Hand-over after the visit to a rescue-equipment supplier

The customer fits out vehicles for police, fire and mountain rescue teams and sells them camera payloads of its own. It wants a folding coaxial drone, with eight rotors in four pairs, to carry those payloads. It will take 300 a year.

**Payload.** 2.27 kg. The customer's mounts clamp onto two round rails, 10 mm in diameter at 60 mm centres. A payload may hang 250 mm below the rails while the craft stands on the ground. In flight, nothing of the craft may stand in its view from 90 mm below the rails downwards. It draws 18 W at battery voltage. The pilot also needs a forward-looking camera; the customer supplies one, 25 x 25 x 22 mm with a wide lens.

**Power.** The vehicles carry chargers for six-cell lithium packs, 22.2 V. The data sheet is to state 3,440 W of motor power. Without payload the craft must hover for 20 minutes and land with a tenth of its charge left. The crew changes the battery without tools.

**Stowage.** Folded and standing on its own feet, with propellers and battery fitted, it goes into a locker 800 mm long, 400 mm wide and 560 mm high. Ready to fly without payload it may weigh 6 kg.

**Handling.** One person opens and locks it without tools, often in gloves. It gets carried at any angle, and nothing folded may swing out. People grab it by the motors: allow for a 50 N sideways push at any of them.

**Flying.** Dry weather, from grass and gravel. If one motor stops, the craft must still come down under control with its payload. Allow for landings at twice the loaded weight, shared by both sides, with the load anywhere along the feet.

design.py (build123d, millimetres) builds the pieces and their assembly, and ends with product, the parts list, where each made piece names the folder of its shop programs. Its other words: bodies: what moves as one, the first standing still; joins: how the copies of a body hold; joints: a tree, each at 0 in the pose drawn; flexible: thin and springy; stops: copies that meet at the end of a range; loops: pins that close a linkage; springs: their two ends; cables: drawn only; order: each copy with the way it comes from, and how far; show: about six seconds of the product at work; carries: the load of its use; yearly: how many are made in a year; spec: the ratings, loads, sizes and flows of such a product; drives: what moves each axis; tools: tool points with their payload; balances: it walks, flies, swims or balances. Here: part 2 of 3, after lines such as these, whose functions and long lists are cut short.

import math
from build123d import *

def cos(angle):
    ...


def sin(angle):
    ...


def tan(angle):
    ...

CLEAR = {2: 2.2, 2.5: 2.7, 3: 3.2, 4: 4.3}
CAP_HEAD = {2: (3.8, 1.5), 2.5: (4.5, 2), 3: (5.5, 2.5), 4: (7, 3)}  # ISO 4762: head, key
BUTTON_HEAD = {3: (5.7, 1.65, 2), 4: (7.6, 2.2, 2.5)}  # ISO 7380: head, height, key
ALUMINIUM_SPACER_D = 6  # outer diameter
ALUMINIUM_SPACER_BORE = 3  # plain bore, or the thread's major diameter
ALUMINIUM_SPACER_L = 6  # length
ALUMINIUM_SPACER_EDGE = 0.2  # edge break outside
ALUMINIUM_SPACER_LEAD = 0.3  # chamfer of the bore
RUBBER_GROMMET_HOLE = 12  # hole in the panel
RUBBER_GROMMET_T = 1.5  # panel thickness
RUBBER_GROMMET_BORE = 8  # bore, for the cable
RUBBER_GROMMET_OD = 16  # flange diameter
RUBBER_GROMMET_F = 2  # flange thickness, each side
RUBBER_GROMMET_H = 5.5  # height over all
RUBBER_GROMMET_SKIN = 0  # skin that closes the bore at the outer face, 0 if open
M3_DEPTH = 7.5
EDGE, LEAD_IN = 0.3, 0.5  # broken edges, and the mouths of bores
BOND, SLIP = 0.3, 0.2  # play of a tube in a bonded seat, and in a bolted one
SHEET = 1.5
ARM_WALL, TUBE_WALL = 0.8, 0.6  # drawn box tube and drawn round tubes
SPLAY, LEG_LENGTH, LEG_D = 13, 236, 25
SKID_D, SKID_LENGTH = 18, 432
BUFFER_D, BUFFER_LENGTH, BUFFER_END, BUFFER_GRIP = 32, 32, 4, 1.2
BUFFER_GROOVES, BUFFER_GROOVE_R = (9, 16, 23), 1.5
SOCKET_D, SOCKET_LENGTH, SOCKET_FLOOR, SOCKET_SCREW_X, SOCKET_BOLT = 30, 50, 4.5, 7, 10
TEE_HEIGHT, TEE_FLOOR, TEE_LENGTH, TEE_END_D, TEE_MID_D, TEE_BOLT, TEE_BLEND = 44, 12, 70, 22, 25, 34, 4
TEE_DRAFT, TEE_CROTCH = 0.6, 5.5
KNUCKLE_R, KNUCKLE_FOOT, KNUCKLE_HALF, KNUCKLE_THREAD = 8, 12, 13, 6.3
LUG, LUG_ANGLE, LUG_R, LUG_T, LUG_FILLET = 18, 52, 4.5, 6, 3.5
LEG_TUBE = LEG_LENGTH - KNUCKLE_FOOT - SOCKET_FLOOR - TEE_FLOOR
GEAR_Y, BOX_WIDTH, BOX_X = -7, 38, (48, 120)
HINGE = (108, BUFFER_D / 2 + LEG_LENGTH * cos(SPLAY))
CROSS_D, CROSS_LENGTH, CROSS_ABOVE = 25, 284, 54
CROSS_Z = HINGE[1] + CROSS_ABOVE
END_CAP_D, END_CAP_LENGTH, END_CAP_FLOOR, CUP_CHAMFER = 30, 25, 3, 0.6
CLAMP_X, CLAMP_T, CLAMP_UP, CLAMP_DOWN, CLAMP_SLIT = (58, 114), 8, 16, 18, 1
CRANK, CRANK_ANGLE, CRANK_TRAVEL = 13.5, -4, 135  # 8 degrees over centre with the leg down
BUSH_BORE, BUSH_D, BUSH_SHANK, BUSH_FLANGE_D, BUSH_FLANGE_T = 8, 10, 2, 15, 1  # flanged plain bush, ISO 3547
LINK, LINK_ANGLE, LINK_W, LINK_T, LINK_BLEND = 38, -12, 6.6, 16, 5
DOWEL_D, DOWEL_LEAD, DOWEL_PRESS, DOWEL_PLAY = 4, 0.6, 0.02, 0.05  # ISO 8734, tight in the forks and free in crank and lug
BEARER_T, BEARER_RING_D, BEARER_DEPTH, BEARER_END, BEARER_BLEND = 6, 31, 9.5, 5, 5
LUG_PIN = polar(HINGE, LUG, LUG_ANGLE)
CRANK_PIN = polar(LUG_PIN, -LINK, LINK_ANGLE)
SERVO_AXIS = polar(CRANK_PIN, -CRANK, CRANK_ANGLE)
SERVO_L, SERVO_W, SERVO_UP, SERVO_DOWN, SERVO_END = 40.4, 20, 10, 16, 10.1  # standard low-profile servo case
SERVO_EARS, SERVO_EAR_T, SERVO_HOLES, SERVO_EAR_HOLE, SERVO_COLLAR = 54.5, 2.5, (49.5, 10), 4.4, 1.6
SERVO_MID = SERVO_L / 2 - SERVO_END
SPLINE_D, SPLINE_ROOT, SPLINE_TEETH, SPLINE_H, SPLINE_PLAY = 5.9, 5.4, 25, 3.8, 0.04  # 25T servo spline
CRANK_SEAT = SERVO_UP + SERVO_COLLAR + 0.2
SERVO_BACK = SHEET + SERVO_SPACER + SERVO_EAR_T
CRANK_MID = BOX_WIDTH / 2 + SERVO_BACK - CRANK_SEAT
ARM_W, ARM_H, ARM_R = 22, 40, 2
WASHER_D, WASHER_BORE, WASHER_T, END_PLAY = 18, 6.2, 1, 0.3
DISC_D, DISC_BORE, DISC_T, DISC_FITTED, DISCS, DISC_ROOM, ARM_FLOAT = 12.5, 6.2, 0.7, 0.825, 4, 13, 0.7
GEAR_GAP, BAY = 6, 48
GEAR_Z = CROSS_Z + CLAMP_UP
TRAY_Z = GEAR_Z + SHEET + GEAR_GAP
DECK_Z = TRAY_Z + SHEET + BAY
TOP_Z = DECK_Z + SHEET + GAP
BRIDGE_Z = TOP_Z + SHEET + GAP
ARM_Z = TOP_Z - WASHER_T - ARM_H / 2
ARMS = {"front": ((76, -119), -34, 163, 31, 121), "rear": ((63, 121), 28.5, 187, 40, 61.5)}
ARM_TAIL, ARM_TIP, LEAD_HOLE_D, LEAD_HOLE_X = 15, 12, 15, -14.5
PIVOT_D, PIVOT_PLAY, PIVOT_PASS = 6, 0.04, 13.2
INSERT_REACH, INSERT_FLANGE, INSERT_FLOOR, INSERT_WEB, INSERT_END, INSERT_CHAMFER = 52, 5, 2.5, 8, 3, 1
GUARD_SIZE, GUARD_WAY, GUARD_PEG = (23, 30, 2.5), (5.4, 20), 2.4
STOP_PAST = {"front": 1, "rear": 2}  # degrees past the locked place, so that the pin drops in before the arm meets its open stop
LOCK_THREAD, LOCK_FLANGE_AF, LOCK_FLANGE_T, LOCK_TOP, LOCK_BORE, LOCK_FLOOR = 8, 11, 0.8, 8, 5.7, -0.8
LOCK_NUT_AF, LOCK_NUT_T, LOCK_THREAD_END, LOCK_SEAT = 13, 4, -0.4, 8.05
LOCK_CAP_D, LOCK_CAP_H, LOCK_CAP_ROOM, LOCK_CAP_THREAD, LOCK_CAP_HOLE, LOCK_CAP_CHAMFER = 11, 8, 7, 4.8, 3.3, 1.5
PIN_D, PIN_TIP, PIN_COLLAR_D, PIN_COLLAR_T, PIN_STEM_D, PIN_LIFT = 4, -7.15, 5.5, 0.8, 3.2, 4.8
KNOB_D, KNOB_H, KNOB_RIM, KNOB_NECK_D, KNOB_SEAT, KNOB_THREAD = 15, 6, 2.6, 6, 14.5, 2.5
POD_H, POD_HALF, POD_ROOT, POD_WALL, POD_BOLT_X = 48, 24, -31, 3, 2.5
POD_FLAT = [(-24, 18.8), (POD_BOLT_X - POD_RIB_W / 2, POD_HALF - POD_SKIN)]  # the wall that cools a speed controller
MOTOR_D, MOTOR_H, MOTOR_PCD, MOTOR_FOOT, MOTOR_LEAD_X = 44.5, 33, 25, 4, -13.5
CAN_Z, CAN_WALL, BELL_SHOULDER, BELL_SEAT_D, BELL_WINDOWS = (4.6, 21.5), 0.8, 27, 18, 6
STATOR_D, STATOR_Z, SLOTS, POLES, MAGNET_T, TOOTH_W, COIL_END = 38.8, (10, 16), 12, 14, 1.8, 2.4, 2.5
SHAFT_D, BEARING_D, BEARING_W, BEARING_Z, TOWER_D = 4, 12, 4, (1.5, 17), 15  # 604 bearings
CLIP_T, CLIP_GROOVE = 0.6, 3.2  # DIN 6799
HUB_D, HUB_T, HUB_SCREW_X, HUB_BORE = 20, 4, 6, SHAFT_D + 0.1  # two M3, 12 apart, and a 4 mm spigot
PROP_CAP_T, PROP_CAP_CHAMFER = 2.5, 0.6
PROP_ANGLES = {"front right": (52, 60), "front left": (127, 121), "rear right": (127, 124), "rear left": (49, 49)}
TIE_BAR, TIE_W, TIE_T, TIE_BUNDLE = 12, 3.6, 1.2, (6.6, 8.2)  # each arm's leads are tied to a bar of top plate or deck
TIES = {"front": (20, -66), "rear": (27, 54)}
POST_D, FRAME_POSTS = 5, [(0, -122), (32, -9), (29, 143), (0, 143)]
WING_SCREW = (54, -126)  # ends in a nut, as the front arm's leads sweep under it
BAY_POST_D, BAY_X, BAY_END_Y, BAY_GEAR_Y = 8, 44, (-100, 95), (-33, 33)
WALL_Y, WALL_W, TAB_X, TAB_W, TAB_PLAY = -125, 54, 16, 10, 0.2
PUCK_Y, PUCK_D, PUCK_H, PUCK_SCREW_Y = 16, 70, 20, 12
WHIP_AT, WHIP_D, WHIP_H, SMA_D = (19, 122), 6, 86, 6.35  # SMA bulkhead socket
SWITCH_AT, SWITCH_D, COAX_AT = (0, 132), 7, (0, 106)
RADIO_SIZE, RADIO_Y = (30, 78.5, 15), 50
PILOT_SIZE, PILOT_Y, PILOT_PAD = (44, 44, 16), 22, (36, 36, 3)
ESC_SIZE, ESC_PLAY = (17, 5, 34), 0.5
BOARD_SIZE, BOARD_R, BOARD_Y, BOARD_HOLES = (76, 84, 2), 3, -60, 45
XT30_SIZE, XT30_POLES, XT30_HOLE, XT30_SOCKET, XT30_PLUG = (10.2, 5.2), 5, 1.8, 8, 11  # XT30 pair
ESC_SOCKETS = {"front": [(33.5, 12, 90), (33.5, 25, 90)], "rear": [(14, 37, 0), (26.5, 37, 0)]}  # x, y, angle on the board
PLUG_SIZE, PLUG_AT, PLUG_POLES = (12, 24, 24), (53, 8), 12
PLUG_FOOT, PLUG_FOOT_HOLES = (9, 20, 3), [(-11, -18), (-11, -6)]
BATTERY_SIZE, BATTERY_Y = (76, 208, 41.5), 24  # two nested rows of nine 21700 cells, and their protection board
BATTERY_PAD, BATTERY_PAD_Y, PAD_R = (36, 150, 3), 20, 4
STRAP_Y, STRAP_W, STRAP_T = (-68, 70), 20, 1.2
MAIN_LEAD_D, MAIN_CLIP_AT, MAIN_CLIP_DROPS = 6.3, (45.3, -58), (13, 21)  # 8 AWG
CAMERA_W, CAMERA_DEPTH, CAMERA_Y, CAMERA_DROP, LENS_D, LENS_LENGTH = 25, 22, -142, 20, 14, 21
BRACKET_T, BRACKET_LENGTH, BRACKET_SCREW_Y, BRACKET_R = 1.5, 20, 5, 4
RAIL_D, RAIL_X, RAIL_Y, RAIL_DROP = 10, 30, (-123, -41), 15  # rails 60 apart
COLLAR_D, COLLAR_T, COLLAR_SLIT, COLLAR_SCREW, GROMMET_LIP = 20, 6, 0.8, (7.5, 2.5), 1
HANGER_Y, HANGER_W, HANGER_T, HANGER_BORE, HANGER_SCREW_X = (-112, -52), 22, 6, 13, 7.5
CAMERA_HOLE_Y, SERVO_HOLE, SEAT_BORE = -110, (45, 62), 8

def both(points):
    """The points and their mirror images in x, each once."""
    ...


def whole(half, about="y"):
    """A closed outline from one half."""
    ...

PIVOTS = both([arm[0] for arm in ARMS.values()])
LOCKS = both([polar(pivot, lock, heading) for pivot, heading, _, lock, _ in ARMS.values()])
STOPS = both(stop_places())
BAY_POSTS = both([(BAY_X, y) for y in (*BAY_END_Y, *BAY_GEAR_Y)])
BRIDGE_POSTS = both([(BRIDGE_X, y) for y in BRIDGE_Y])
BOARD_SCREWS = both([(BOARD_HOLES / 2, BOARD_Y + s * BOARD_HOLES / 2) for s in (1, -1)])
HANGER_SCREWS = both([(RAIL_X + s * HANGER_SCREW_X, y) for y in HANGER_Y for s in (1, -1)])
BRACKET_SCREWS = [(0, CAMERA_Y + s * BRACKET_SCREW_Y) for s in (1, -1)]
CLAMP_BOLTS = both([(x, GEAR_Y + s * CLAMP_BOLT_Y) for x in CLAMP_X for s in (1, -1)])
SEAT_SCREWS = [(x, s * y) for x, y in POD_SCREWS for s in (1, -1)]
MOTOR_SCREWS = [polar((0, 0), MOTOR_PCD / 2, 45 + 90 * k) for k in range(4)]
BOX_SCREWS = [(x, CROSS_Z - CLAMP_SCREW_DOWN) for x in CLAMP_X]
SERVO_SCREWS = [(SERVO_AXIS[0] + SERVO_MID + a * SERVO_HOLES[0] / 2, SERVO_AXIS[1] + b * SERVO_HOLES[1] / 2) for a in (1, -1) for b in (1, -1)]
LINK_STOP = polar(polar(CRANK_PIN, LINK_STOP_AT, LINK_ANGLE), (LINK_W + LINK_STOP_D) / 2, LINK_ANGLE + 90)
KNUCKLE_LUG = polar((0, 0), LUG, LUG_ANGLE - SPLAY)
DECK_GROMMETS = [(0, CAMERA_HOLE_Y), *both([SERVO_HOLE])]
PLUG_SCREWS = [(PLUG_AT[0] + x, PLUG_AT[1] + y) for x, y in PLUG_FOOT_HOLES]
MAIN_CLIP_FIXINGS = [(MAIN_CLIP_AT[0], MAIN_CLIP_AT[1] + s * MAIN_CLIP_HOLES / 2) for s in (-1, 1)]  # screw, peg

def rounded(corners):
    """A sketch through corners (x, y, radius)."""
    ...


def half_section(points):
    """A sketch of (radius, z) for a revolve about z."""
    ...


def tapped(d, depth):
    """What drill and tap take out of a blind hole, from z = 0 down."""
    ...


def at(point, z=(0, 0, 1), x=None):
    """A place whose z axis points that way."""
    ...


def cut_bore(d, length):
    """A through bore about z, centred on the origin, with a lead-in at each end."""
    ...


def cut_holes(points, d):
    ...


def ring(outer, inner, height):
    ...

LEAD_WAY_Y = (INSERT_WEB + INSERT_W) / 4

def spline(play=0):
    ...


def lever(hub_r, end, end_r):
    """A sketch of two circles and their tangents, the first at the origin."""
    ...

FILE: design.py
KNUCKLE_W = BOX_WIDTH - 2 * WASHER_T - END_PLAY
KNUCKLE_OUTLINE = [(KNUCKLE_HALF, -KNUCKLE_FOOT, 0), (KNUCKLE_HALF, -3, 6), (6, KNUCKLE_R, 6)]


def make_knuckle():
    """The hinge is z; the leg hangs toward -y."""
    with BuildPart() as knuckle:
        extrude(rounded(whole(KNUCKLE_OUTLINE)), amount=KNUCKLE_W / 2, both=True)
        extrude(lever(KNUCKLE_R - 1, KNUCKLE_LUG, LUG_R), amount=LUG_T / 2, both=True)
        fillet([e for e in knuckle.edges().filter_by(Axis.Z) if abs(e.length - LUG_T) < 0.01 and 7 < math.hypot(e.center().X, e.center().Y) < 14], LUG_FILLET)
        cut_bore(PIVOT_D, KNUCKLE_W)
        with Locations(KNUCKLE_LUG):
            Hole((DOWEL_D + DOWEL_PLAY) / 2)
        with Locations(*[at((0, -KNUCKLE_FOOT, s * SOCKET_SCREW_X), (0, -1, 0)) for s in (1, -1)]):
            add(tapped(3, KNUCKLE_THREAD), mode=Mode.SUBTRACT)
    return knuckle.part


def make_leg_socket():
    with BuildPart() as socket:
        with BuildSketch():
            Circle(SOCKET_D / 2)
            with GridLocations(0, 2 * SOCKET_SCREW_X, 1, 2):
                Circle(CLEAR[3] / 2, mode=Mode.SUBTRACT)
        extrude(amount=SOCKET_LENGTH)
        chamfer([e for e in socket.edges().filter_by(GeomType.CIRCLE) if e.radius > SOCKET_SCREW_X], CUP_CHAMFER)
        with Locations((0, 0, SOCKET_LENGTH)):
            CounterSinkHole((LEG_D + SLIP) / 2, (LEG_D + SLIP) / 2 + LEAD_IN, SOCKET_LENGTH - SOCKET_FLOOR, 90)
        with Locations(at((0, 0, SOCKET_LENGTH - SOCKET_BOLT), (1, 0, 0))):
            Hole(CLEAR[3] / 2)
    return socket.part


LEG_HOLES = (SOCKET_LENGTH - SOCKET_FLOOR - SOCKET_BOLT, LEG_TUBE - TEE_BOLT + TEE_FLOOR)


def make_leg_tube():
    with BuildPart() as tube:
        add(ring(LEG_D, LEG_D - 2 * TUBE_WALL, LEG_TUBE))
        with Locations(*[at((0, 0, z), (1, 0, 0)) for z in LEG_HOLES]):
            Hole(CLEAR[3] / 2)
    return tube.part


def tee_core(d, depth):
    """A drafted seat for a bonded tube, from its floor up, with a lead-in."""
    floor = (d + BOND) / 2
    mouth = floor + (depth - EDGE) * tan(TEE_DRAFT)
    with BuildPart() as core:
        revolve(half_section([(0, 0), (floor, 0), (mouth, depth - EDGE), (mouth + EDGE, depth), (0, depth)]), Axis.Z)
    return core.part


def tee_hollow():
    """Cores the crotch out under the leg's seat, down to a saddle over the skid."""
    with BuildPart() as hollow:
        revolve(half_section([(0, TEE_CROTCH), (TEE_END_D / 2 - 0.1, TEE_CROTCH), (TEE_END_D / 2, TEE_FLOOR), (0, TEE_FLOOR)]), Axis.Z)
        Cylinder(TEE_END_D / 2, TEE_LENGTH, rotation=(90, 0, 0), mode=Mode.SUBTRACT)
    return hollow.part


def make_tee():
    stem = SOCKET_D / 2
    with BuildPart() as tee:
        with BuildSketch():
            with BuildLine():
                Polyline((TEE_END_D / 2, TEE_LENGTH / 2), (0, TEE_LENGTH / 2), (0, -TEE_LENGTH / 2), (TEE_END_D / 2, -TEE_LENGTH / 2))
                ThreePointArc((TEE_END_D / 2, -TEE_LENGTH / 2), (TEE_MID_D / 2, 0), (TEE_END_D / 2, TEE_LENGTH / 2))
            make_face()
        revolve(axis=Axis.Y)
        revolve(half_section([(0, 0), (11, 0), (stem, TEE_FLOOR, 10), (stem, TEE_HEIGHT - 4), (stem + 1, TEE_HEIGHT - 3), (stem + 1, TEE_HEIGHT, 0.8), (0, TEE_HEIGHT)]), Axis.Z)
        fillet(tee.edges().filter_by(GeomType.BSPLINE), TEE_BLEND)
        with Locations((0, 0, TEE_FLOOR)):
            add(tee_core(LEG_D, TEE_HEIGHT - TEE_FLOOR), mode=Mode.SUBTRACT)
        add(tee_hollow(), mode=Mode.SUBTRACT)
        with Locations(*[at((0, 0, 0), (0, s, 0)) for s in (1, -1)]):
            add(tee_core(SKID_D, TEE_LENGTH / 2), mode=Mode.SUBTRACT)
        with Locations(at((0, 0, TEE_BOLT), (1, 0, 0))):
            Hole(3.4 / 2)
    return tee.part


def make_skid():
    return ring(SKID_D, SKID_D - 2 * TUBE_WALL, SKID_LENGTH)


def make_buffer():
    with BuildPart() as buffer:
        revolve(half_section([(0, 0), (BUFFER_D / 2, 0, 3), (BUFFER_D / 2, BUFFER_LENGTH - 4, 3), (BUFFER_D / 2 - 4, BUFFER_LENGTH, 1), (0, BUFFER_LENGTH)]), Axis.Z)
        with Locations(*[(0, 0, z) for z in BUFFER_GROOVES]):
            Torus(BUFFER_D / 2 + 0.6, BUFFER_GROOVE_R, mode=Mode.SUBTRACT)
        with Locations((0, 0, BUFFER_LENGTH)):
            CounterSinkHole((SKID_D - BUFFER_GRIP) / 2, SKID_D / 2 + 0.6, BUFFER_LENGTH - BUFFER_END, 90)
    return buffer.part


# The bought motor, part by part
def make_motor_base():
    rim = MOTOR_D / 2
    with BuildPart() as base:
        revolve(half_section([(0, 0), (rim - 1.5, 0), (rim, 1.5), (rim, MOTOR_FOOT - 0.5), (rim - 0.5, MOTOR_FOOT), (TOWER_D / 2, MOTOR_FOOT),
                              (TOWER_D / 2, BEARING_Z[1] + BEARING_W), (0, BEARING_Z[1] + BEARING_W)]), Axis.Z)
        with BuildSketch():
            with PolarLocations(-MOTOR_LEAD_X + 0.5, 4):
                RectangleRounded(10, 12, 3)
            with Locations(*MOTOR_SCREWS):
                Circle(3 / 2)
        extrude(amount=MOTOR_FOOT, mode=Mode.SUBTRACT)
        with Locations(at((0, 0, 0), (0, 0, -1))):
            CounterBoreHole(BEARING_D / 2 - 1, BEARING_D / 2, BEARING_Z[0] + BEARING_W)
        with Locations((0, 0, BEARING_Z[1] + BEARING_W)):
            Hole(BEARING_D / 2, BEARING_W)
    return base.part


def make_motor_stator():
    with BuildPart() as stator:
        with BuildSketch(Plane.XY.offset(STATOR_Z[0])):
            Circle(STATOR_D / 2)
            Circle(STATOR_D / 2 - 1, mode=Mode.SUBTRACT)
            with PolarLocations(STATOR_D / 2, SLOTS, 180 / SLOTS):
                Rectangle(4, 2, mode=Mode.SUBTRACT)
            with PolarLocations(STATOR_D / 4, SLOTS):
                Rectangle(STATOR_D / 2 - 1, TOOTH_W)
            Circle(TOWER_D / 2 + 1.5)
            Circle(TOWER_D / 2, mode=Mode.SUBTRACT)
        extrude(amount=STATOR_Z[1] - STATOR_Z[0])
    return stator.part


def make_motor_windings():
    inner, outer, stack = TOWER_D / 2 + 3, STATOR_D / 2 - 1.6, STATOR_Z[1] - STATOR_Z[0]
    with BuildPart() as coil:
        with BuildSketch(Plane.YZ.offset(inner)):
            with Locations((0, sum(STATOR_Z) / 2)):
                RectangleRounded(TOOTH_W + 2.7, stack + 2 * COIL_END, 2)
                Rectangle(TOOTH_W, stack, mode=Mode.SUBTRACT)
        extrude(amount=outer - inner)
    with BuildPart() as windings:
        with PolarLocations(0, SLOTS):
            add(coil.part)
        with Locations((0, 0, STATOR_Z[0] - COIL_END - 0.6)):
            add(ring(2 * outer - 2, 2 * inner + 2, 1.2))  # joins the coils to the three leads
    return windings.part


def make_motor_bearing():
    with BuildPart() as bearing:
        add(ring(BEARING_D, SHAFT_D + 0.04, BEARING_W))
        with Locations((0, 0, 0), (0, 0, BEARING_W - 0.4)):
            add(ring(BEARING_D - 2, SHAFT_D + 2, 0.4), mode=Mode.SUBTRACT)  # shields
    return bearing.part


def make_motor_can():
    with BuildPart() as can:
        with Locations((0, 0, CAN_Z[0])):
            add(ring(MOTOR_D, MOTOR_D - 2 * CAN_WALL, CAN_Z[1] - CAN_Z[0]))
    return can.part


def make_motor_magnets():
    outer = MOTOR_D - 2 * CAN_WALL
    with BuildPart() as magnets:
        with Locations((0, 0, STATOR_Z[0] - 1)):
            add(ring(outer, outer - 2 * MAGNET_T, STATOR_Z[1] - STATOR_Z[0] + 2))
        with BuildSketch():
            with PolarLocations(outer / 2, POLES):
                Rectangle(4 * MAGNET_T, 1.6)
        extrude(amount=STATOR_Z[1] + 0.5, mode=Mode.SUBTRACT)  # a ring at the top spaces them
    return magnets.part


def make_motor_bell():
    rim, seat, foot, top = MOTOR_D / 2, BELL_SEAT_D / 2, CAN_Z[1], BEARING_Z[1] + BEARING_W + 0.05
    with BuildPart() as bell:
        revolve(half_section([(SHAFT_D / 2, top), (3, top), (3, top + 2), (seat, top + 2), (seat + 1.5, BELL_SHOULDER + 1.5), (rim - CAN_WALL - 1, foot + 1), (rim - CAN_WALL - 1, foot),
                              (rim, foot), (rim, foot + 2), (seat + 1, MOTOR_H - 1.5), (seat, MOTOR_H - 1.5), (seat, MOTOR_H), (SHAFT_D / 2, MOTOR_H)]), Axis.Z)
        with BuildSketch():
            with PolarLocations(0, BELL_WINDOWS, 30):
                add(rounded(whole([(seat + 1.5, 4.3, 2), (rim - 3.6, 8.8, 2), (rim - 1.8, 3.5, 12)], "x")))
        extrude(amount=MOTOR_H, mode=Mode.SUBTRACT)
        with Locations(*[(s * HUB_SCREW_X, 0, MOTOR_H) for s in (1, -1)]):
            Hole(3 / 2, M3_DEPTH)
    return bell.part


def make_motor_shaft():
    with BuildPart() as shaft:
        with BuildSketch():
            Circle(SHAFT_D / 2)
        extrude(amount=MOTOR_H + HUB_T - 0.5)
        chamfer(shaft.edges().sort_by(Axis.Z)[-1], EDGE)
        with Locations((0, 0, BEARING_Z[0] - CLIP_T - 0.05)):
            add(ring(2 * SHAFT_D, CLIP_GROOVE, CLIP_T), mode=Mode.SUBTRACT)
    return shaft.part


def make_motor_clip():
    with BuildPart() as clip:
        with BuildSketch(Plane.XY.offset(BEARING_Z[0] - CLIP_T - 0.05)):
            Circle(3.5)
            Circle(CLIP_GROOVE / 2, mode=Mode.SUBTRACT)
            with Locations((3, 0)):
                Rectangle(6, 2.7, mode=Mode.SUBTRACT)
        extrude(amount=CLIP_T)
    return clip.part


# Other bought units
def make_servo_case():
    with BuildPart() as case:
        with BuildSketch(Plane.XY.offset(-SERVO_DOWN)):
            with Locations((SERVO_MID, 0)):
                RectangleRounded(SERVO_L, SERVO_W, 1.2)
        extrude(amount=SERVO_DOWN + SERVO_UP)
        with BuildSketch():
            with Locations((SERVO_MID, 0)):
                RectangleRounded(SERVO_EARS, SERVO_W, 1.6)
                with GridLocations(*SERVO_HOLES, 2, 2):
                    Circle(SERVO_EAR_HOLE / 2, mode=Mode.SUBTRACT)
        extrude(amount=SERVO_EAR_T)
        with BuildSketch(Plane.XY.offset(SERVO_UP)):
            Circle(6.5)
            with Locations((8, 0)):
                Circle(5)
        extrude(amount=SERVO_COLLAR)
        with Locations((0, 0, SERVO_UP + SERVO_COLLAR)):
            Hole(SPLINE_D / 2 + 0.05, 6)
    return case.part


def make_servo_output():
    collar = SERVO_UP + SERVO_COLLAR
    with BuildPart() as output:
        with BuildSketch(Plane.XY.offset(collar - 6)):
            Circle(SPLINE_D / 2)
        extrude(amount=CRANK_SEAT - collar + 6)
        with BuildSketch(Plane.XY.offset(CRANK_SEAT)):
            Polygon(*spline(), align=None)
        extrude(amount=collar + SPLINE_H - CRANK_SEAT)
        with Locations((0, 0, collar + SPLINE_H)):
            Hole(3 / 2, 7)
    return output.part


def case(size, radius=2):
    with BuildPart() as box:
        with BuildSketch():
            RectangleRounded(size[0], size[1], radius)
        extrude(amount=size[2])
        chamfer(box.edges().group_by(Axis.Z)[-1], radius / 3)
    return box.part


def make_radio():
    with BuildPart() as radio:
        add(case(RADIO_SIZE))
        with Locations((0, 0, RADIO_SIZE[2])):
            with GridLocations(3.5, 0, 7, 1):
                Box(1.5, RADIO_SIZE[1] - 16, 3, mode=Mode.SUBTRACT)  # cooling fins
    return radio.part

def make_flight_controller():
    with BuildPart() as pilot:
        add(case(PILOT_SIZE, 4))
        with Locations((0, 0, PILOT_SIZE[2])):
            with GridLocations(12, 30, 3, 2):
                Box(9, 4, 6, mode=Mode.SUBTRACT)  # keyed sockets
    return pilot.part


def make_speed_controller():
    with BuildPart() as esc:
        Box(*ESC_SIZE)
        fillet(esc.edges().filter_by(Axis.Z), 1)
    return esc.part


def make_plug(female):
    width, length, height = PLUG_SIZE
    with BuildPart() as plug:
        with BuildSketch(Plane.XZ):
            add(rounded(whole([(width / 2, 0, 1), (width / 2, height - 3, 1), (width / 2 - 3, height, 1)])))
        extrude(amount=-length if female else length)
        with Locations(*[(s * width / 2, (length / 2 if female else -length / 2), height / 2) for s in (1, -1)]):
            Box(1, length / 2, height / 2, mode=Mode.SUBTRACT)  # finger grips
        if not female:
            with BuildSketch():
                with Locations((1 - width / 2, -length / 2)):
                    RectangleRounded(PLUG_FOOT[0] + 1, PLUG_FOOT[1], 0.8, align=(Align.MAX, Align.CENTER))
                cut_holes(PLUG_FOOT_HOLES, CLEAR[3])
            extrude(amount=PLUG_FOOT[2])
    return plug.part


def make_xt30(height):
    """What shows of one half of a mated pair; the cut corners key it."""
    half, side = XT30_SIZE[0] / 2, XT30_SIZE[1] / 2
    with BuildPart() as plug:
        extrude(rounded(whole([(half, side, 0.4), (1.5 - half, side, 0.4), (-half, side - 1.5, 0.4)], "x")), amount=height)
    return plug.part


def make_cable_tie():
    """Closed round a bar of the plate, which lies under z = 0, and the leads on it."""
    bar, (width, height) = TIE_BAR / 2, TIE_BUNDLE
    loop = rounded(whole([(bar, -SHEET, 0), (bar, 1, 3), (width / 2 + 0.8, height, 2)]))
    with BuildPart() as tie:
        with BuildSketch(Plane.XZ):
            add(offset(loop, TIE_T, mode=Mode.PRIVATE))
            add(loop, mode=Mode.SUBTRACT)
        extrude(amount=TIE_W / 2, both=True)
        with Locations((bar + 1.5, 0, height - 2.5)):
            Box(4.6, 6.2, 5)  # the head, its tail cut off
    return tie.part


def make_rail_collar():
    with BuildPart() as collar:
        add(ring(COLLAR_D, RAIL_D, COLLAR_T))
        chamfer(collar.edges().filter_by(GeomType.CIRCLE), EDGE)
        Box(COLLAR_D, COLLAR_SLIT, 3 * COLLAR_T, align=(Align.MIN, Align.CENTER, Align.CENTER), mode=Mode.SUBTRACT)
        with Locations(at((COLLAR_SCREW[0], COLLAR_D / 2, COLLAR_T / 2), (0, 1, 0))):
            CounterBoreHole(CLEAR[2.5] / 2, CAP_HEAD[2.5][0] / 2 + 0.1, COLLAR_D / 2 - COLLAR_SCREW[1], COLLAR_D / 2)
            Hole(2.5 / 2)
    return collar.part


def make_crank_bush():
    """The flange's underside is z = 0."""
    bore, body, flange = BUSH_BORE / 2, BUSH_D / 2, BUSH_FLANGE_D / 2
    with BuildPart() as bush:
        revolve(half_section([(bore, -BUSH_SHANK), (body - EDGE, -BUSH_SHANK), (body, LEAD_IN - BUSH_SHANK), (body, 0), (flange, 0), (flange, BUSH_FLANGE_T, 0.2),
                              (bore + EDGE, BUSH_FLANGE_T), (bore, BUSH_FLANGE_T - EDGE)]), Axis.Z)
    return bush.part


def make_link_pin():
    with BuildPart() as pin:
        revolve(half_section([(0, 0), (DOWEL_D / 2 - DOWEL_LEAD * tan(15), 0), (DOWEL_D / 2, DOWEL_LEAD), (DOWEL_D / 2, LINK_T, EDGE), (0, LINK_T)]), Axis.Z)
    return pin.part


def make_disc_spring():
    """As fitted, about its middle, with the outer edge down."""
    half = DISC_FITTED / 2
    with BuildPart() as disc:
        revolve(half_section([(DISC_D / 2, -half), (DISC_D / 2, DISC_T - half), (DISC_BORE / 2, half), (DISC_BORE / 2, half - DISC_T)]), Axis.Z)
    return disc.part


def make_battery():
    with BuildPart() as battery:
        with BuildSketch(Plane.XZ):
            with Locations((0, BATTERY_SIZE[2] / 2)):
                RectangleRounded(BATTERY_SIZE[0], BATTERY_SIZE[2], 3)
        extrude(amount=BATTERY_SIZE[1] / 2, both=True)
    return battery.part


def make_strap():
    """z = 0 is the tray's underside."""
    half, top = BATTERY_SIZE[0] / 2, SHEET + BATTERY_PAD[2] + BATTERY_SIZE[2]
    with BuildPart() as strap:
        with BuildSketch(Plane.XZ):
            add(rounded(whole([(half + STRAP_T, -STRAP_T, 1 + STRAP_T), (half + STRAP_T, top + STRAP_T, 3 + STRAP_T)])))
            add(rounded(whole([(half, 0, 1), (half, top, 3)])), mode=Mode.SUBTRACT)
        extrude(amount=STRAP_W / 2, both=True)
    return strap.part


def make_puck():
    rim = PUCK_D / 2
    with BuildPart() as puck:
        revolve(half_section([(0, 0), (19, 0), (rim - 3, 8, 2), (rim, 10, 1), (rim, PUCK_H - 3, 1.5), (rim - 13, PUCK_H, 10), (0, PUCK_H)]), Axis.Z)
        with Locations((0, 0, PUCK_H - 0.4)):
            with PolarLocations(rim - 4, 2):
                Box(12, 2.5, 6, mode=Mode.SUBTRACT)  # status lamp windows
        with Locations(*[at((0, s * PUCK_SCREW_Y, 0), (0, 0, -1)) for s in (1, -1)]):
            Hole(3 / 2, 6)
    return puck.part


def make_whip():
    with BuildPart() as whip:
        revolve(half_section([(0, -SHEET - 6), (SMA_D / 2, -SHEET - 6), (SMA_D / 2, 0), (5, 0), (5, 14, 1), (WHIP_D / 2 + 0.6, 20, 4), (WHIP_D / 2, WHIP_H, 2.5), (0, WHIP_H)]), Axis.Z)
    return whip.part


def make_arming_switch():
    with BuildPart() as switch:
        revolve(half_section([(0, -SHEET - 14), (SWITCH_D / 2, -SHEET - 14), (SWITCH_D / 2, 0), (4.5, 0), (4.5, 1.5, 0.5), (2.5, 1.5), (2.5, 3.5, 0.8), (0, 3.5)]), Axis.Z)
    return switch.part


def make_camera():
    """Looks along z."""
    front = CAMERA_DEPTH / 2
    with BuildPart() as camera:
        Box(CAMERA_W, CAMERA_W, CAMERA_DEPTH)
        fillet(camera.edges().filter_by(Axis.Z), 2)
        revolve(half_section([(0, front), (LENS_D / 2 + 1, front), (LENS_D / 2 + 1, front + 5), (LENS_D / 2 - 1, front + 6), (LENS_D / 2 - 1, front + LENS_LENGTH - 6),
                              (LENS_D / 2, front + LENS_LENGTH - 5), (LENS_D / 2, front + LENS_LENGTH), (4.5, front + LENS_LENGTH), (4, front + LENS_LENGTH - 1), (0, front + LENS_LENGTH - 0.4)]), Axis.Z)
        with Locations(*[at((s * CAMERA_W / 2, 0, 0), (s, 0, 0)) for s in (1, -1)]):
            Hole(2 / 2, 4.5)
    return camera.part


def make_grommet():
    bore, groove, lip = RAIL_D / 2 - 0.3, HANGER_BORE / 2 + 0.3, GROMMET_LIP
    with BuildPart() as grommet:
        revolve(half_section([(bore, -lip), (groove + lip, -lip, 0.6), (groove + lip, 0), (groove, 0), (groove, HANGER_T), (groove + lip, HANGER_T),
                              (groove + lip, HANGER_T + lip, 0.6), (bore, HANGER_T + lip)]), Axis.Z)
    return grommet.part


def make_rubber_grommet_grommet():
    with BuildPart() as grommet:
        with Locations((0, 0, RUBBER_GROMMET_F / 2), (0, 0, -RUBBER_GROMMET_T - RUBBER_GROMMET_F / 2)):
            Cylinder(RUBBER_GROMMET_OD / 2, RUBBER_GROMMET_F)
        fillet(grommet.edges(), 0.4 * RUBBER_GROMMET_F)
        with Locations((0, 0, -RUBBER_GROMMET_T / 2)):
            Cylinder(RUBBER_GROMMET_HOLE / 2, RUBBER_GROMMET_T)  # the groove that the panel sits in
        with Locations((0, 0, RUBBER_GROMMET_F - RUBBER_GROMMET_SKIN)):
            Cylinder(RUBBER_GROMMET_BORE / 2, RUBBER_GROMMET_H - RUBBER_GROMMET_SKIN, align=(Align.CENTER, Align.CENTER, Align.MAX), mode=Mode.SUBTRACT)
        rims = grommet.edges().filter_by(GeomType.CIRCLE).filter_by(lambda e: abs(e.radius - RUBBER_GROMMET_BORE / 2) < 0.01).sort_by(Axis.Z)
        fillet(rims[:1] if RUBBER_GROMMET_SKIN else rims, 0.2 * RUBBER_GROMMET_F)
    return grommet.part


# Standard fasteners. Screws in tapped metal are set with medium threadlocker, and M3 nuts have nylon inserts
def socket_screw(d, length, head, key):
    """head: its half section above z = 0."""
    with BuildPart() as part:
        revolve(half_section([(0, -length), (d / 2 - 0.12 * d, -length), (d / 2, 0.12 * d - length), (d / 2, 0), *head, (0, head[-1][1])]), Axis.Z)
        with BuildSketch(Plane.XY.offset(head[-1][1])):
            RegularPolygon(key / 2, 6, major_radius=False)
        extrude(amount=-0.6 * head[-1][1], mode=Mode.SUBTRACT)
    return part.part


def make_cap_screw(d, length):
    head, key = CAP_HEAD[d]
    return socket_screw(d, length, [(head / 2, 0), (head / 2, 0.9 * d), (head / 2 - 0.1 * d, d)], key)


def make_button_screw(d, length):
    head, height, key = BUTTON_HEAD[d]
    return socket_screw(d, length, [(head / 2, 0), (head / 2, 0.15 * height), (0.4 * head, 0.65 * height), (0.62 * key, height)], key)


def make_clip_screw():
    """Pan-head tapping screw 2.9 x 9.5."""
    with BuildPart() as screw:
        revolve(half_section([(0, -9.5), (0.3, -9.5), (1.45, -7.2), (1.45, 0), (2.75, 0), (2.75, 1.4), (1.8, 2.4), (0, 2.4)]), Axis.Z)
        with Locations((0, 0, 2.4)):
            with PolarLocations(0, 2, angular_range=180):
                Box(3, 0.7, 3, mode=Mode.SUBTRACT)
    return screw.part


def make_aluminium_spacer_sleeve(length=ALUMINIUM_SPACER_L):
    with BuildPart() as sleeve:
        Cylinder(ALUMINIUM_SPACER_D / 2, length, align=(Align.CENTER, Align.CENTER, Align.MIN))
        chamfer(sleeve.edges().filter_by(GeomType.CIRCLE), ALUMINIUM_SPACER_EDGE)
        Cylinder(ALUMINIUM_SPACER_BORE / 2, length, align=(Align.CENTER, Align.CENTER, Align.MIN), mode=Mode.SUBTRACT)
        chamfer(sleeve.edges().filter_by(GeomType.CIRCLE).sort_by(SortBy.RADIUS)[:2], ALUMINIUM_SPACER_LEAD)
    return sleeve.part


def make_nut(d, across, height, collar=0):
    with BuildPart() as nut:
        with BuildSketch():
            RegularPolygon(across / 2, 6, major_radius=False)
        extrude(amount=height)
        if collar:
            with Locations((0, 0, height + collar / 2)):
                Cylinder(across / 2 - 0.15, collar)
        Hole(d / 2)
    return nut.part


# Where each copy stands, what it moves with, and the order of assembly
UP, DOWN, FORE, AFT = (0, 0, 1), (0, 0, -1), (0, -1, 0), (0, 1, 0)
places, bodies, joins, joints, stops, loops, drives, springs, cables, order = {}, {"frame": []}, [], [], [], [], [], [], [], []


def copy(piece, place, body="frame"):
    places.setdefault(piece, []).append(place)
    bodies.setdefault(body, []).append(name := f"{piece}-{len(places[piece])}")
    return name


def spot(place, x=0, y=0, z=0):
    return [round(v, 3) for v in (place * Pos(x, y, z)).position]


def way(place, x=0, y=0, z=0):
    return [round(v, 6) for v in (place * Pos(x, y, z)).position - place.position]


def put(copies, source=None, travel=50):
    copies = [copies] if isinstance(copies, str) else list(copies)
    return {"put": copies, "from": list(source), "travel": travel} if source else {"put": copies}


def fit(piece, points, z, source=UP, travel=50, facing=None):
    """A step that puts copies on the frame at points in plan."""
    return put([copy(piece, at((x, y, z), facing or source)) for x, y in points], source, travel)


def group(name, steps, source, travel):
    return [{"group": name, "steps": steps}, put("@" + name, source, travel)]


def lead(d, colour, path, owners=None, bend=3.6):
    """A cable along straight runs, with each corner rounded to so many diameters, or as far as its runs allow. owners: the body at each point."""
    path, owners = [Vector(*p) for p in path], owners or ["frame"] * len(path)
    runs = [(b - a).normalized() for a, b in zip(path, path[1:])]
    turns = [0, *[max(a.get_angle(b), 0.01) for a, b in zip(runs, runs[1:])], 0]
    reach = [tan(turn / 2) for turn in turns]
    room = [(path[k + 1] - path[k]).length / max(reach[k] + reach[k + 1], 0.01) for k in range(len(runs))]
    points = [(0, path[0], runs[0])]
    for k, (a, b) in enumerate(zip(runs, runs[1:]), 1):
        radius, steps = min(bend * d, *room[k - 1:k + 1]), math.ceil(turns[k] / 31)
        heading = lambda angle: (a * sin(turns[k] - angle) + b * sin(angle)).normalized()
        for angle in (turns[k] * step / steps for step in range(steps + 1)):
            points.append((k, path[k] - a * radius * reach[k] + heading(angle / 2) * 2 * radius * sin(angle / 2), heading(angle)))
    points.append((-1, path[-1], runs[-1]))
    apart = [point for point, following in zip(points, points[1:]) if (following[1] - point[1]).length > 1] + points[-1:]
    cables.append({"d": d, "finish": f"{colour} plastic", "through": [[owners[k], [round(v, 2) for v in p], [round(v, 3) for v in run]] for k, p, run in apart]})


MOTOR_FIXED = ["Motor base", "Motor stator", "Motor windings"]
MOTOR_TURNING = ["Motor bell", "Motor can", "Motor magnets", "Motor shaft", "Motor clip"]
BOARD_TOP = DECK_Z + SHEET + ALUMINIUM_SPACER_L + BOARD_SIZE[2]
PILOT_Z = DECK_Z + SHEET + PILOT_PAD[2]
spin, feathered, propeller_steps, arm_frames = {}, {}, [], {}


def lay_rotor(name, arm, face, angle, sense):
    """One motor on its seat, and its propeller. face: the pod's end, z outward; sense: 1 is anticlockwise from above."""
    base, out = face * Pos(0, 0, SHEET), way(face, z=1)
    inward = [-v for v in out]
    rotor = at(spot(base), out, (cos(angle), sin(angle), 0))
    fixed = [*[copy(piece, base, arm) for piece in MOTOR_FIXED], *[copy("Motor bearing", base * Pos(0, 0, z), arm) for z in BEARING_Z]]
    turning = [copy(piece, rotor, name) for piece in MOTOR_TURNING]
    steps = group(name, [put(copy("Motor seat", face, arm)), put(fixed + turning, out),
                         put([copy("Screw M3x6", face * at((x, y, 0), DOWN), arm) for x, y in MOTOR_SCREWS], inward, 15)], out, 50)
    steps.append(put([copy("Screw M2.5x8", base * Pos(x, y), arm) for x, y in SEAT_SCREWS], out, 50))
    hub = at(spot(base, z=MOTOR_H + HUB_T / 2), UP, (cos(angle), sin(angle), 0))
    cap = rotor * Pos(0, 0, MOTOR_H + HUB_T)
    propeller_steps.extend([put(copy("Propeller CCW" if sense > 0 else "Propeller CW", hub, name), out, 30), put(copy("Propeller cap", cap, name), out, 20),
                            put([copy("Button screw M3x12", cap * Pos(s * HUB_SCREW_X, 0, PROP_CAP_T), name) for s in (1, -1)], out, 20)])
    joints.append({"name": name, "type": "hinge", "on": arm, "moves": name, "at": spot(base), "axis": UP})
    drives.append({"joint": name, "by": [fixed[1], turning[2]], "rated": 0.33, "peak": 0.45, "speed": 39000})  # 380 rpm/V, 18 A peak, 6,500 rpm
    spin[name] = sense
    return steps


def esc_place(s):
    """A speed controller in its pod, on the flat wall of one side."""
    (x0, y0), (x1, y1) = POD_FLAT
    return at(((x0 + x1) / 2, s * (y0 + y1) / 2, 0), UP, (x1 - x0, s * (y1 - y0), 0)) * Pos(0, -s * ESC_SIZE[1] / 2, 0)


def lay_arm(end, side):
    (px, py), heading, length, _, _ = ARMS[end]
    name = f"{end} {'right' if side > 0 else 'left'}"
    arm, heading = name + " arm", heading if side > 0 else 180 - heading
    root = arm_frames[name] = Location((side * px, py, ARM_Z), (0, 0, heading))
    hub, along = root * Pos(length, 0, 0), way(root, x=1)
    over, pod_place = Rot(90 - 90 * side, 0, 0), hub * Rot(90 + 90 * side, 0, 0)  # each pod's rib and bolt face the nose
    tube, insert, pod = copy(f"{end.title()} arm", root * over, arm), copy("Root insert", root, arm), copy("Pod", pod_place, arm)
    tip = copy("Tip insert", pod_place * at((POD_BOLT_X, BOND / 2, 0), (-1, 0, 0), UP), arm)
    bolt = pod_place * at((POD_BOLT_X, POD_HALF, 0), (0, 1, 0))
    escs, guard = [copy("Speed controller", hub * esc_place(s), arm) for s in (1, -1)], root * at((-ARM_TAIL, 0, 0), (-1, 0, 0))
    joins.extend([[insert, tube, "glue"], [tip, tube, "glue"], *[[esc, pod, "glue"] for esc in escs]])  # the controllers sit on thermal tape
    steps = [put(tube), put(insert, way(root, x=-1), 70), put(copy("Lead guard", guard, arm), way(guard, z=1), 10),
             put(copy("Button screw M3x8", guard * Pos(0, 0, GUARD_SIZE[2]), arm), way(guard, z=1), 15), put(tip, along, 25), put(pod, along, 60),
             put(copy("Button screw M4x25", bolt, arm), way(bolt, z=1), 35), put(escs, UP, 50)]
    sense = -side if end == "front" else side
    for level, turn, angle, s in zip(("upper", "lower"), (0, 180), PROP_ANGLES[name], (sense, -sense)):
        rotor = f"{name} {level} rotor"
        steps += lay_rotor(rotor, arm, hub * Rot(turn, 0, 0) * Pos(0, 0, POD_H / 2), angle, s)
        feathered[rotor] = (heading - side * 4 * (end == "front") - angle + 90) % 180 - 90  # blades along the arm, for folding
    return name, tube, insert, group(arm, steps, UP, 80)


def lay_lock(name, point):
    """The steps that build one lock into the top plate."""
    seat, pin_body = Pos(*point, TOP_Z + SHEET), name + " lock"
    body, cap = copy("Lock body", seat), copy("Lock cap", seat * Pos(0, 0, LOCK_NUT_T))
    pin, spring = copy("Lock pin", seat, pin_body), copy("Lock spring", seat * Pos(0, 0, LOCK_FLOOR + PIN_COLLAR_T))
    joints.append({"name": pin_body, "type": "slide", "on": "frame", "moves": pin_body, "at": spot(seat), "axis": UP, "range": [0, PIN_LIFT]})
    stops.extend([{"joint": pin_body, "at": 0, "between": [pin, body]}, {"joint": pin_body, "at": PIN_LIFT, "between": [pin, cap]}])
    springs.append({"copy": spring, "from": [pin_body, spot(seat, z=LOCK_FLOOR + PIN_COLLAR_T)], "to": ["frame", spot(seat, z=LOCK_NUT_T + LOCK_CAP_ROOM)]})
    return pin, [put(body, DOWN, 20), put(copy("Lock nut", seat), UP, 20), put(pin, UP, 30), put(spring, UP, 30), put(cap, UP, 30),
                 put(copy("Knob", seat * Pos(0, 0, KNOB_SEAT), pin_body), UP, 15)]


def lay_leg(side, leg):
    """Knuckle, socket, tube, tee, skid and buffers. The hinge's frame has x outward and z up the leg."""
    hinge = Pos(side * HINGE[0], GEAR_Y, HINGE[1]) * Rot(0, 0, 90 - 90 * side) * Rot(0, -SPLAY, 0)
    socket = hinge * Pos(0, 0, -KNUCKLE_FOOT) * Rot(180, 0, 0)
    foot, down, outward = hinge * Pos(0, 0, -LEG_LENGTH), way(hinge, z=-1), way(hinge, x=1)
    knuckle = [put(copy("Knuckle", hinge * Rot(90, 0, 0), leg)), put(copy("Leg socket", socket, leg), down, 20),
               put([copy("Screw M3x10", socket * Pos(0, s * SOCKET_SCREW_X, SOCKET_FLOOR), leg) for s in (1, -1)], down, 60)]
    bolt = lambda z: [put(copy("Button screw M3x35", hinge * at((SOCKET_D / 2, 0, z), (1, 0, 0)), leg), outward, 45),
                      put(copy("Nut M3", hinge * at((-SOCKET_D / 2, 0, z), (-1, 0, 0)), leg), way(hinge, x=-1), 12)]
    tee, skid = copy("Tee", foot, leg), copy("Skid", foot * at((0, -SKID_LENGTH / 2, 0), AFT), leg)
    buffers = {s: copy("Buffer", foot * at((0, s * (SKID_LENGTH / 2 + BUFFER_END), 0), (0, -s, 0)), leg) for s in (1, -1)}
    tube = copy("Leg tube", socket * Pos(0, 0, SOCKET_FLOOR), leg)
    joins.extend([[skid, tee, "glue"], [tube, tee, "glue"], *[[buffer, skid, "press"] for buffer in buffers.values()]])
    steps = [put(tee), put(skid, AFT, SKID_LENGTH), *[put(buffer, way(hinge, y=s), 40) for s, buffer in buffers.items()],
             put(tube, way(hinge, z=1), 40), *bolt(TEE_BOLT - LEG_LENGTH)]
    return knuckle, [*group(leg + " and skid", steps, down, 60), *bolt(SOCKET_BOLT - SOCKET_LENGTH - KNUCKLE_FOOT)]


def lay_retract(side):
    """The servo turns the crank, and the link pulls the knuckle's lug inboard. The servo goes on last, centred by its spline."""
    name = "right" if side > 0 else "left"
    leg, crank_body, link_body = name + " leg", name + " retract", name + " link"
    front, rear = GEAR_Y - BOX_WIDTH / 2, GEAR_Y + BOX_WIDTH / 2
    on = lambda point, y, facing=FORE, angle=0: at((side * point[0], y, point[1]), facing, (side * cos(angle), 0, sin(angle)))
    plate = lambda y: on(HINGE, y + side * SHEET / 2, (0, -side, 0))
    cheeks = [copy("Rear cheek", plate(rear + SHEET / 2)), copy("Front cheek", plate(front - SHEET / 2))]
    bushes = [copy("Crank bush", on(SERVO_AXIS, rear)), copy("Crank bush", on(SERVO_AXIS, front, AFT))]
    servo = [copy("Servo case", on(SERVO_AXIS, rear + SERVO_BACK)), copy("Servo output", on(SERVO_AXIS, rear + SERVO_BACK, angle=CRANK_ANGLE), crank_body)]
    crank, link_place = on(SERVO_AXIS, GEAR_Y + CRANK_MID, angle=CRANK_ANGLE), on(CRANK_PIN, GEAR_Y, angle=LINK_ANGLE)
    link, stop, inboard = copy("Link", link_place, link_body), copy("Link stop", on(LINK_STOP, rear)), way(link_place, x=-1)
    pins = [copy("Link pin", on(p, GEAR_Y + LINK_T / 2), link_body) for p in (LUG_PIN, CRANK_PIN)]
    joins.extend([*[[bush, cheek_copy, "press"] for bush, cheek_copy in zip(bushes, cheeks)], *[[pin, link, "press"] for pin in pins]])
    knuckle, leg_steps = lay_leg(side, leg)
    linkage = [*knuckle, put(link, inboard, 20), put(pins[0], FORE, 35), put(copy("Crank", crank, crank_body), inboard, 20), put(pins[1], FORE, 35)]
    steps = [*group(name + " servo plate", [
                 put(cheeks[0]), put(bushes[0], FORE, 10), put([copy("Servo spacer", on(p, rear + SHEET, AFT)) for p in SERVO_SCREWS], AFT, 10),
                 put([copy("Button screw M3x6", on(p, rear)) for p in SERVO_SCREWS], FORE, 15), put([copy("Leg pin", on(HINGE, rear)), stop], FORE, 10),
                 put([copy("Bright screw M3x8", on(HINGE, rear + SHEET, AFT)), copy("Button screw M3x8", on(LINK_STOP, rear + SHEET, AFT))], AFT, 15)], AFT, 60),
             put([copy("Button screw M3x8", on(p, rear + SHEET, AFT)) for p in BOX_SCREWS], AFT, 15), put(copy("Thrust washer", on(HINGE, rear)), FORE, 45),
             *group(name + " knuckle", linkage, FORE, 50), put(copy("Thrust washer", on(HINGE, front, AFT)), FORE, 10),
             *group(name + " cover", [put(cheeks[1]), put(bushes[1], AFT, 10)], FORE, 30),
             put([*[copy("Button screw M3x8", on(p, front - SHEET)) for p in (*BOX_SCREWS, LINK_STOP)], copy("Bright screw M3x8", on(HINGE, front - SHEET))], FORE, 15),
             put(servo, AFT, 30), put([copy("Washer M3", on(p, rear + SERVO_BACK, AFT)) for p in SERVO_SCREWS], AFT, 25),
             put([copy("Button screw M3x8", on(p, rear + SERVO_BACK + 0.5, AFT)) for p in SERVO_SCREWS], AFT, 25)]
    axis = (0, side, 0)
    joints.extend([{"name": crank_body, "type": "hinge", "on": "frame", "moves": crank_body, "at": spot(crank), "axis": axis, "range": [0, CRANK_TRAVEL]},
                   {"name": link_body, "type": "hinge", "on": crank_body, "moves": link_body, "at": spot(link_place), "axis": axis},
                   {"name": leg, "type": "hinge", "on": "frame", "moves": leg, "at": spot(on(HINGE, GEAR_Y)), "axis": (0, -side, 0)}])  # the leg rises 79 degrees
    loops.append({"between": [link_body, leg], "at": spot(on(LUG_PIN, GEAR_Y)), "axis": axis})
    stops.append({"joint": crank_body, "at": 0, "between": [link, stop]})
    drives.append({"joint": crank_body, "by": servo, "rated": 0.7, "peak": 2, "speed": 50})
    return steps, leg_steps


def esc_sockets(end, side):
    """Where one arm's two controllers plug into the board; x points to the plus pole."""
    return [Location((side * x, BOARD_Y + y, BOARD_TOP), (0, 0, angle)) for x, y, angle in ESC_SOCKETS[end]]


def tie_place(end, side):
    x, y = TIES[end]
    return at((side * x, y, TOP_Z), DOWN, (-side, 0, 0)) if end == "front" else at((side * x, y, DECK_Z + SHEET), UP, (side, 0, 0))


def lay_ties(end, plate):
    ties = [copy("Cable tie", tie_place(end, side)) for side in (1, -1)]
    joins.extend([tie, plate, "tie"] for tie in ties)
    return {"put": ties, "in_place": "tied"}


def lay_deck():
    top = DECK_Z + SHEET
    deck, pad_copy, pilot = copy("Deck", Pos(0, 0, DECK_Z)), copy("Pilot pad", Pos(0, PILOT_Y, top)), copy("Flight controller", Pos(0, PILOT_Y, PILOT_Z))
    plug = [copy(piece, Pos(*PLUG_AT, top)) for piece in ("Battery plug", "Battery socket")]
    board, sockets = copy("Power board", Pos(0, BOARD_Y, top + ALUMINIUM_SPACER_L)), [copy("Controller socket", place) for place in SOCKET_PLACES]
    joins.extend([[pad_copy, deck, "glue"], [pilot, pad_copy, "glue"]])  # double-sided tape
    joins.extend([socket, board, "solder"] for socket in sockets)
    return [put(deck), fit("Cable grommet", DECK_GROMMETS, top, UP, 10), fit("Stop", STOPS, top), fit("Frame post", both(FRAME_POSTS), top), fit("Pivot post", PIVOTS, top),
            fit("Button screw M3x8", [*STOPS, *both(FRAME_POSTS), *PIVOTS], DECK_Z, DOWN, 15),
            put(copy("Lead clip", at((*MAIN_CLIP_AT, DECK_Z), FORE)), DOWN), fit("Clip screw", MAIN_CLIP_FIXINGS[:1], top),
            fit("Bay post", BAY_POSTS, DECK_Z, DOWN), fit("Button screw M3x8", BAY_POSTS, top),
            fit("Button screw M3x16", BOARD_SCREWS, DECK_Z, DOWN, 20), fit("Board spacer", BOARD_SCREWS, top),
            *group("power board", [put(board), put(sockets, UP, 15)], UP, 50), fit("Nut M3", BOARD_SCREWS, BOARD_TOP), put(pad_copy, UP), put(pilot, UP),
            put(plug, UP), fit("Button screw M3x10", PLUG_SCREWS, DECK_Z, DOWN, 15), fit("Nut M3", PLUG_SCREWS, top + PLUG_FOOT[2]),
            fit("Nose cover", [(0, 0)], top), fit("Spring seat", PIVOTS, top),
            *[fit("Disc spring", PIVOTS, top + WASHER_T + (k + 0.5) * DISC_FITTED, facing=DOWN if k % 2 else UP) for k in range(DISCS)]]


def lay_top(lock_steps):
    top = TOP_Z + SHEET
    plate, radio = copy("Top plate", Pos(0, 0, TOP_Z)), copy("Radio", Pos(0, RADIO_Y, top))
    joins.append([radio, plate, "glue"])  # double-sided tape
    bridge = [put(copy("Bridge", Pos(0, 0, BRIDGE_Z))), fit("Satellite puck", [(0, PUCK_Y)], BRIDGE_Z + SHEET),
              fit("Screw M3x6", [(0, PUCK_Y + s * PUCK_SCREW_Y) for s in (1, -1)], BRIDGE_Z, DOWN, 15)]
    steps = [put(plate), *lock_steps, fit("Cable grommet", [COAX_AT], top, UP, 10), fit("Screw M3x8", both([WING_SCREW]), top), fit("Nut M3", both([WING_SCREW]), TOP_Z, DOWN, 15),
             put(radio, UP), fit("Whip", [WHIP_AT], top), fit("Whip nut", [WHIP_AT], TOP_Z, DOWN, 15),
             fit("Arming switch", [SWITCH_AT], top), fit("Switch nut", [SWITCH_AT], TOP_Z, DOWN, 20),
             fit("Frame post", BRIDGE_POSTS, top), fit("Button screw M3x8", BRIDGE_POSTS, TOP_Z, DOWN, 15)]
    return [*group("top plate", steps, UP, 60), fit("Screw M3x8", [*both(FRAME_POSTS), *PIVOTS], top), lay_ties("front", plate),
            *group("bridge", bridge, UP, 60), fit("Button screw M3x8", BRIDGE_POSTS, BRIDGE_Z + SHEET)]

def lay_tray():
    top, rail_z = TRAY_Z + SHEET, TRAY_Z - RAIL_DROP
    tray, pad_copy = copy("Tray", Pos(0, 0, TRAY_Z)), copy("Battery pad", Pos(0, BATTERY_PAD_Y, top))
    joins.append([pad_copy, tray, "glue"])
    steps = [put(tray), put(pad_copy, UP), fit("Cable grommet", [(0, CAMERA_HOLE_Y)], top, UP, 10)]
    for x in (RAIL_X, -RAIL_X):
        eyes = [at((x, y + HANGER_T / 2, rail_z), FORE) for y in HANGER_Y]
        hangers, rings = [copy("Rail hanger", eye) for eye in eyes], [copy("Grommet", eye) for eye in eyes]
        rail = copy("Rail", at((x, RAIL_Y[0], rail_z), AFT))
        joins.extend([part, grommet, "press"] for hanger, grommet in zip(hangers, rings) for part in (rail, hanger))
        steps += [put(hangers, DOWN, 30), put(rings, FORE, 15), put(rail, FORE, 120)]
        for y, s in zip(HANGER_Y, (-1, 1)):  # a collar outside each bush keeps the rail from creeping out
            place = at((x, y + s * (HANGER_T / 2 + GROMMET_LIP), rail_z), (0, s, 0), (s, 0, 0))
            collar = copy("Rail collar", place)
            joins.append([collar, rail, "clamp"])
            steps += [put(collar, (0, s, 0), 15), put(copy("Screw M2.5x8", place * at((*COLLAR_SCREW, COLLAR_T / 2), AFT)), DOWN, 20)]
    eye = Pos(0, CAMERA_Y, TRAY_Z - CAMERA_DROP)
    steps += [fit("Button screw M3x8", HANGER_SCREWS, top), fit("Camera bracket", [(0, CAMERA_Y)], TRAY_Z, DOWN, facing=UP),
              fit("Button screw M3x8", BRACKET_SCREWS, top), fit("Nut M3", BRACKET_SCREWS, TRAY_Z - BRACKET_T, DOWN), put(copy("Camera", eye * at((0, 0, 0), FORE)), FORE),
              *[put(copy("Screw M2x5", eye * at((s * (CAMERA_W / 2 + BRACKET_T), 0, 0), (s, 0, 0))), (s, 0, 0), 10) for s in (1, -1)]]
    return [put(copy("Nose wall", at((0, WALL_Y + SHEET / 2, top + BAY / 2), FORE)), DOWN), *group("tray", steps, DOWN, 60),
            fit("Button screw M3x8", both([(BAY_X, y) for y in BAY_END_Y]), TRAY_Z, DOWN)]


def lay_gear():
    eyes = [at((x - CLAMP_T / 2, GEAR_Y, CROSS_Z), (1, 0, 0)) for x, in both([(x,) for x in CLAMP_X])]
    clamps, tube = [copy("Tube clamp", eye) for eye in eyes], copy("Cross tube", at((-CROSS_LENGTH / 2, GEAR_Y, CROSS_Z), (1, 0, 0)))
    bearers = [copy("Gear bearer", at((s * BAY_X, GEAR_Y, CROSS_Z), (1, 0, 0))) for s in (1, -1)]
    joins.extend([*[[tube, clamp, "clamp"] for clamp in clamps], *[[tube, bearer, "glue"] for bearer in bearers]])
    steps, legs = [put(copy("Gear plate", Pos(0, 0, GEAR_Z))), put(clamps + bearers, DOWN), put(tube, (1, 0, 0), CROSS_LENGTH),
                   fit("Bright screw M3x25", CLAMP_BOLTS, GEAR_Z + SHEET)], []
    for side in (1, -1):
        retract, leg = lay_retract(side)
        cap = copy("End cap", at((side * (CROSS_LENGTH / 2 + END_CAP_FLOOR), GEAR_Y, CROSS_Z), (-side, 0, 0)))
        joins.append([cap, tube, "glue"])
        steps, legs = steps + retract + [put(cap, (side, 0, 0), 30)], legs + leg
    feet = both([(BAY_X, y) for y in BAY_GEAR_Y])
    return [fit("Gear spacer", feet, TRAY_Z, DOWN), *group("landing gear", steps, DOWN, 60), fit("Bright screw M3x25", feet, GEAR_Z - BEARER_DEPTH, DOWN, 30), *legs]


SOCKET_PLACES = [place for end in ARMS for side in (1, -1) for place in esc_sockets(end, side)]
order += lay_deck()
lock_steps, folds, arm_parts = [], {}, []
for k, (end, side) in enumerate((end, side) for end in ARMS for side in (1, -1)):
    name, tube, insert, steps = lay_arm(end, side)
    pin, more = lay_lock(name, LOCKS[k])
    order, lock_steps, folds[name + " fold"] = order + steps, lock_steps + more, ARMS[end][4]
    arm_parts.append((name, end, side, tube, insert, pin))
for k, (name, end, side, tube, insert, pin) in enumerate(arm_parts):
    first = [name, *[name.replace("front", "rear")] * (end == "front")]
    after = {**{rotor: turn for rotor, turn in feathered.items() if rotor.startswith(tuple(first))}, **{arm + " lock": PIN_LIFT for arm in first},
             **{arm + " fold": folds[arm + " fold"] for arm in first[1:]}}
    swing = [-STOP_PAST[end], folds[name + " fold"]]
    # The battery lead is unplugged and tucked in before the front right arm folds; it is drawn plugged in
    joints.insert(k, {"name": name + " fold", "type": "hinge", "on": "frame", "moves": name + " arm", "at": spot(arm_frames[name]), "axis": (0, 0, side),
                      "range": swing, "after": after, "holds_by": [pin, insert]})
    stops += [{"joint": name + " fold", "at": angle, "between": [tube, f"Stop-{2 * n + (1 if side > 0 else 2)}"]}
              for angle, n in zip(swing, (0, 1) if end == "front" else (2, 3))]
order += [put([copy("Controller plug", place * Pos(0, 0, XT30_SOCKET)) for place in SOCKET_PLACES], UP, 15), lay_ties("rear", "Deck-1"),
          fit("Friction washer", PIVOTS, ARM_Z + ARM_H / 2), *lay_top(lock_steps), *lay_tray(), *lay_gear(),
          fit("Battery", [(0, BATTERY_Y)], TRAY_Z + SHEET + BATTERY_PAD[2], AFT, 260, facing=UP),
          {"put": [copy("Battery strap", Pos(0, y, TRAY_Z)) for y in STRAP_Y], "in_place": "wound"}, *propeller_steps]
joins += [[strap, "Battery-1", "tie"] for strap in ("Battery strap-1", "Battery strap-2")]  # each strap closes on its hooks and loops

# Electrics. The battery plug is the only isolator. The arming switch gates the flight controller's motor outputs, the radio's disarm
# command stops them too, and a speed controller that loses its signal cuts out. The pack has its own protection, and each of the four
# converters a 3 A fuse. Each arm's leads run in a braided sleeve, and every lead that passes a slot in a plate has a length of heat-shrink
# sleeve there. Sleeves and the small plugs aren't drawn
#   22.2 V, 144 A peak   battery (180 A) - 8 AWG pair, clipped under the deck - anti-spark plug (150 A) - 8 AWG pair - power board; 33 A in a hover
#   22.2 V, 18 A each    power board - XT30 plug - 16 AWG pair - speed controller (35 A) - three 2 mm2 phases and an MR30 plug - motor; no sensors, no brakes
#   22.2 V, 3 A          power board - 3 A fuse - JST XH socket for the payload (a gimbal takes 18 W), whose own lead comes up through the camera's grommets
#   6.8 V, 3 A twice     power board, one converter a side - JST XH plug (3 A) - 3-way lead - retract servo, 2.6 A stalled
#   12 V, 1 A            power board - 2-way lead - radio, which feeds the camera by its video lead and the whip by coax
#   5 V, 2 A             power board - 5-way loom (with pack voltage and two gear signals) - flight controller
#   flight controller    a signal lead to each speed controller, and one each to puck, radio and arming switch. Each retract servo has a channel
#                        of its own, with its own end points; the left one is reversed, as the two cranks turn opposite ways
def lay_arm_cables(name, end, side):
    """Between the guard on the arm's tail and the tie on the frame lies the slack for the fold: a coil in front, a bow at the rear."""
    root, arm, length, (tie_x, tie_y) = arm_frames[name], name + " arm", ARMS[end][2], TIES[end]
    hub, deck, high = root * Pos(length, 0, 0), DECK_Z + SHEET, TOP_Z - 3.5
    for n, socket in enumerate(esc_sockets(end, side)):
        s = (2 * n - 1) * side
        esc = lambda x, z, out=0: spot(hub * esc_place(s), x, -s * (ESC_SIZE[1] / 2 + out), z)
        for d, colour, pole, z in ((3, "red", 1, -3.1), (3, "black", -1, 0), (1.4, "white", 0, 2.4)):
            level, lane, wider = z - 5.2 * s, s * LEAD_WAY_Y, 3.4 * n
            inside = [esc(1.5, level), esc(1.5, level, 11.4), spot(hub, -50, lane, level), spot(root, INSERT_REACH, lane, z), spot(root, -ARM_TAIL - 12, lane, z)]
            if end == "front":
                x = tie_x - 1.7 + wider
                loop = [(9 - wider, -95 + wider, ARM_Z), (9 - wider, -117 - wider, ARM_Z + 5), (34 + wider, -117 - wider, ARM_Z + 11), (34 + wider, -92, high),
                        (x, tie_y - 10, high), (x, tie_y + 6, high)]
                loop += [] if pole else [(14 - 4 * n, -30, high - 6)]
            else:
                x = tie_x + 1.7 - wider
                loop = [(15 - wider, 106 + 2 * wider, ARM_Z - 8), (x, tie_y + 14, deck + 4.9), (x, tie_y - 8, deck + 4.9)]
                loop += [(x - 1.5, 10, high), (x - 1.5, -7, high)] if pole else [(x, PILOT_Y + 15, deck + 26)]
            loop = [(side * a, b, c + z) for a, b, c in loop]
            terminal = spot(socket, pole * XT30_POLES / 2, 0, XT30_SOCKET + XT30_PLUG) if pole else (
                side * (14 - 4 * n), PILOT_Y + (15 if end == "rear" else -15), PILOT_Z + PILOT_SIZE[2] - 3)
            lead(d, colour, [*inside, *loop, (*terminal[:2], loop[-1][2]), terminal], [arm] * len(inside) + ["frame"] * (len(loop) + 2))
        low, top, windings = 1.5 * s, s * (ARM_H / 2 - 2.6), s * (POD_H / 2 + SHEET + STATOR_Z[0] - COIL_END - 0.6)
        for k in (-1, 0, 1):  # the loop in the arm lets the phase plug be drawn out of the pod's end
            x, y = 2.7 * k + 0.2, -2.7 * k * s
            lead(2.6, "black", [esc(x, low), esc(x, low, 15.7 + 3.1 * k), spot(hub, -70, y, low), spot(hub, -70, y, top), spot(hub, MOTOR_LEAD_X - 0.5, y, top),
                                spot(hub, MOTOR_LEAD_X - 0.5, y, windings)], [arm] * 6, bend=3.05)
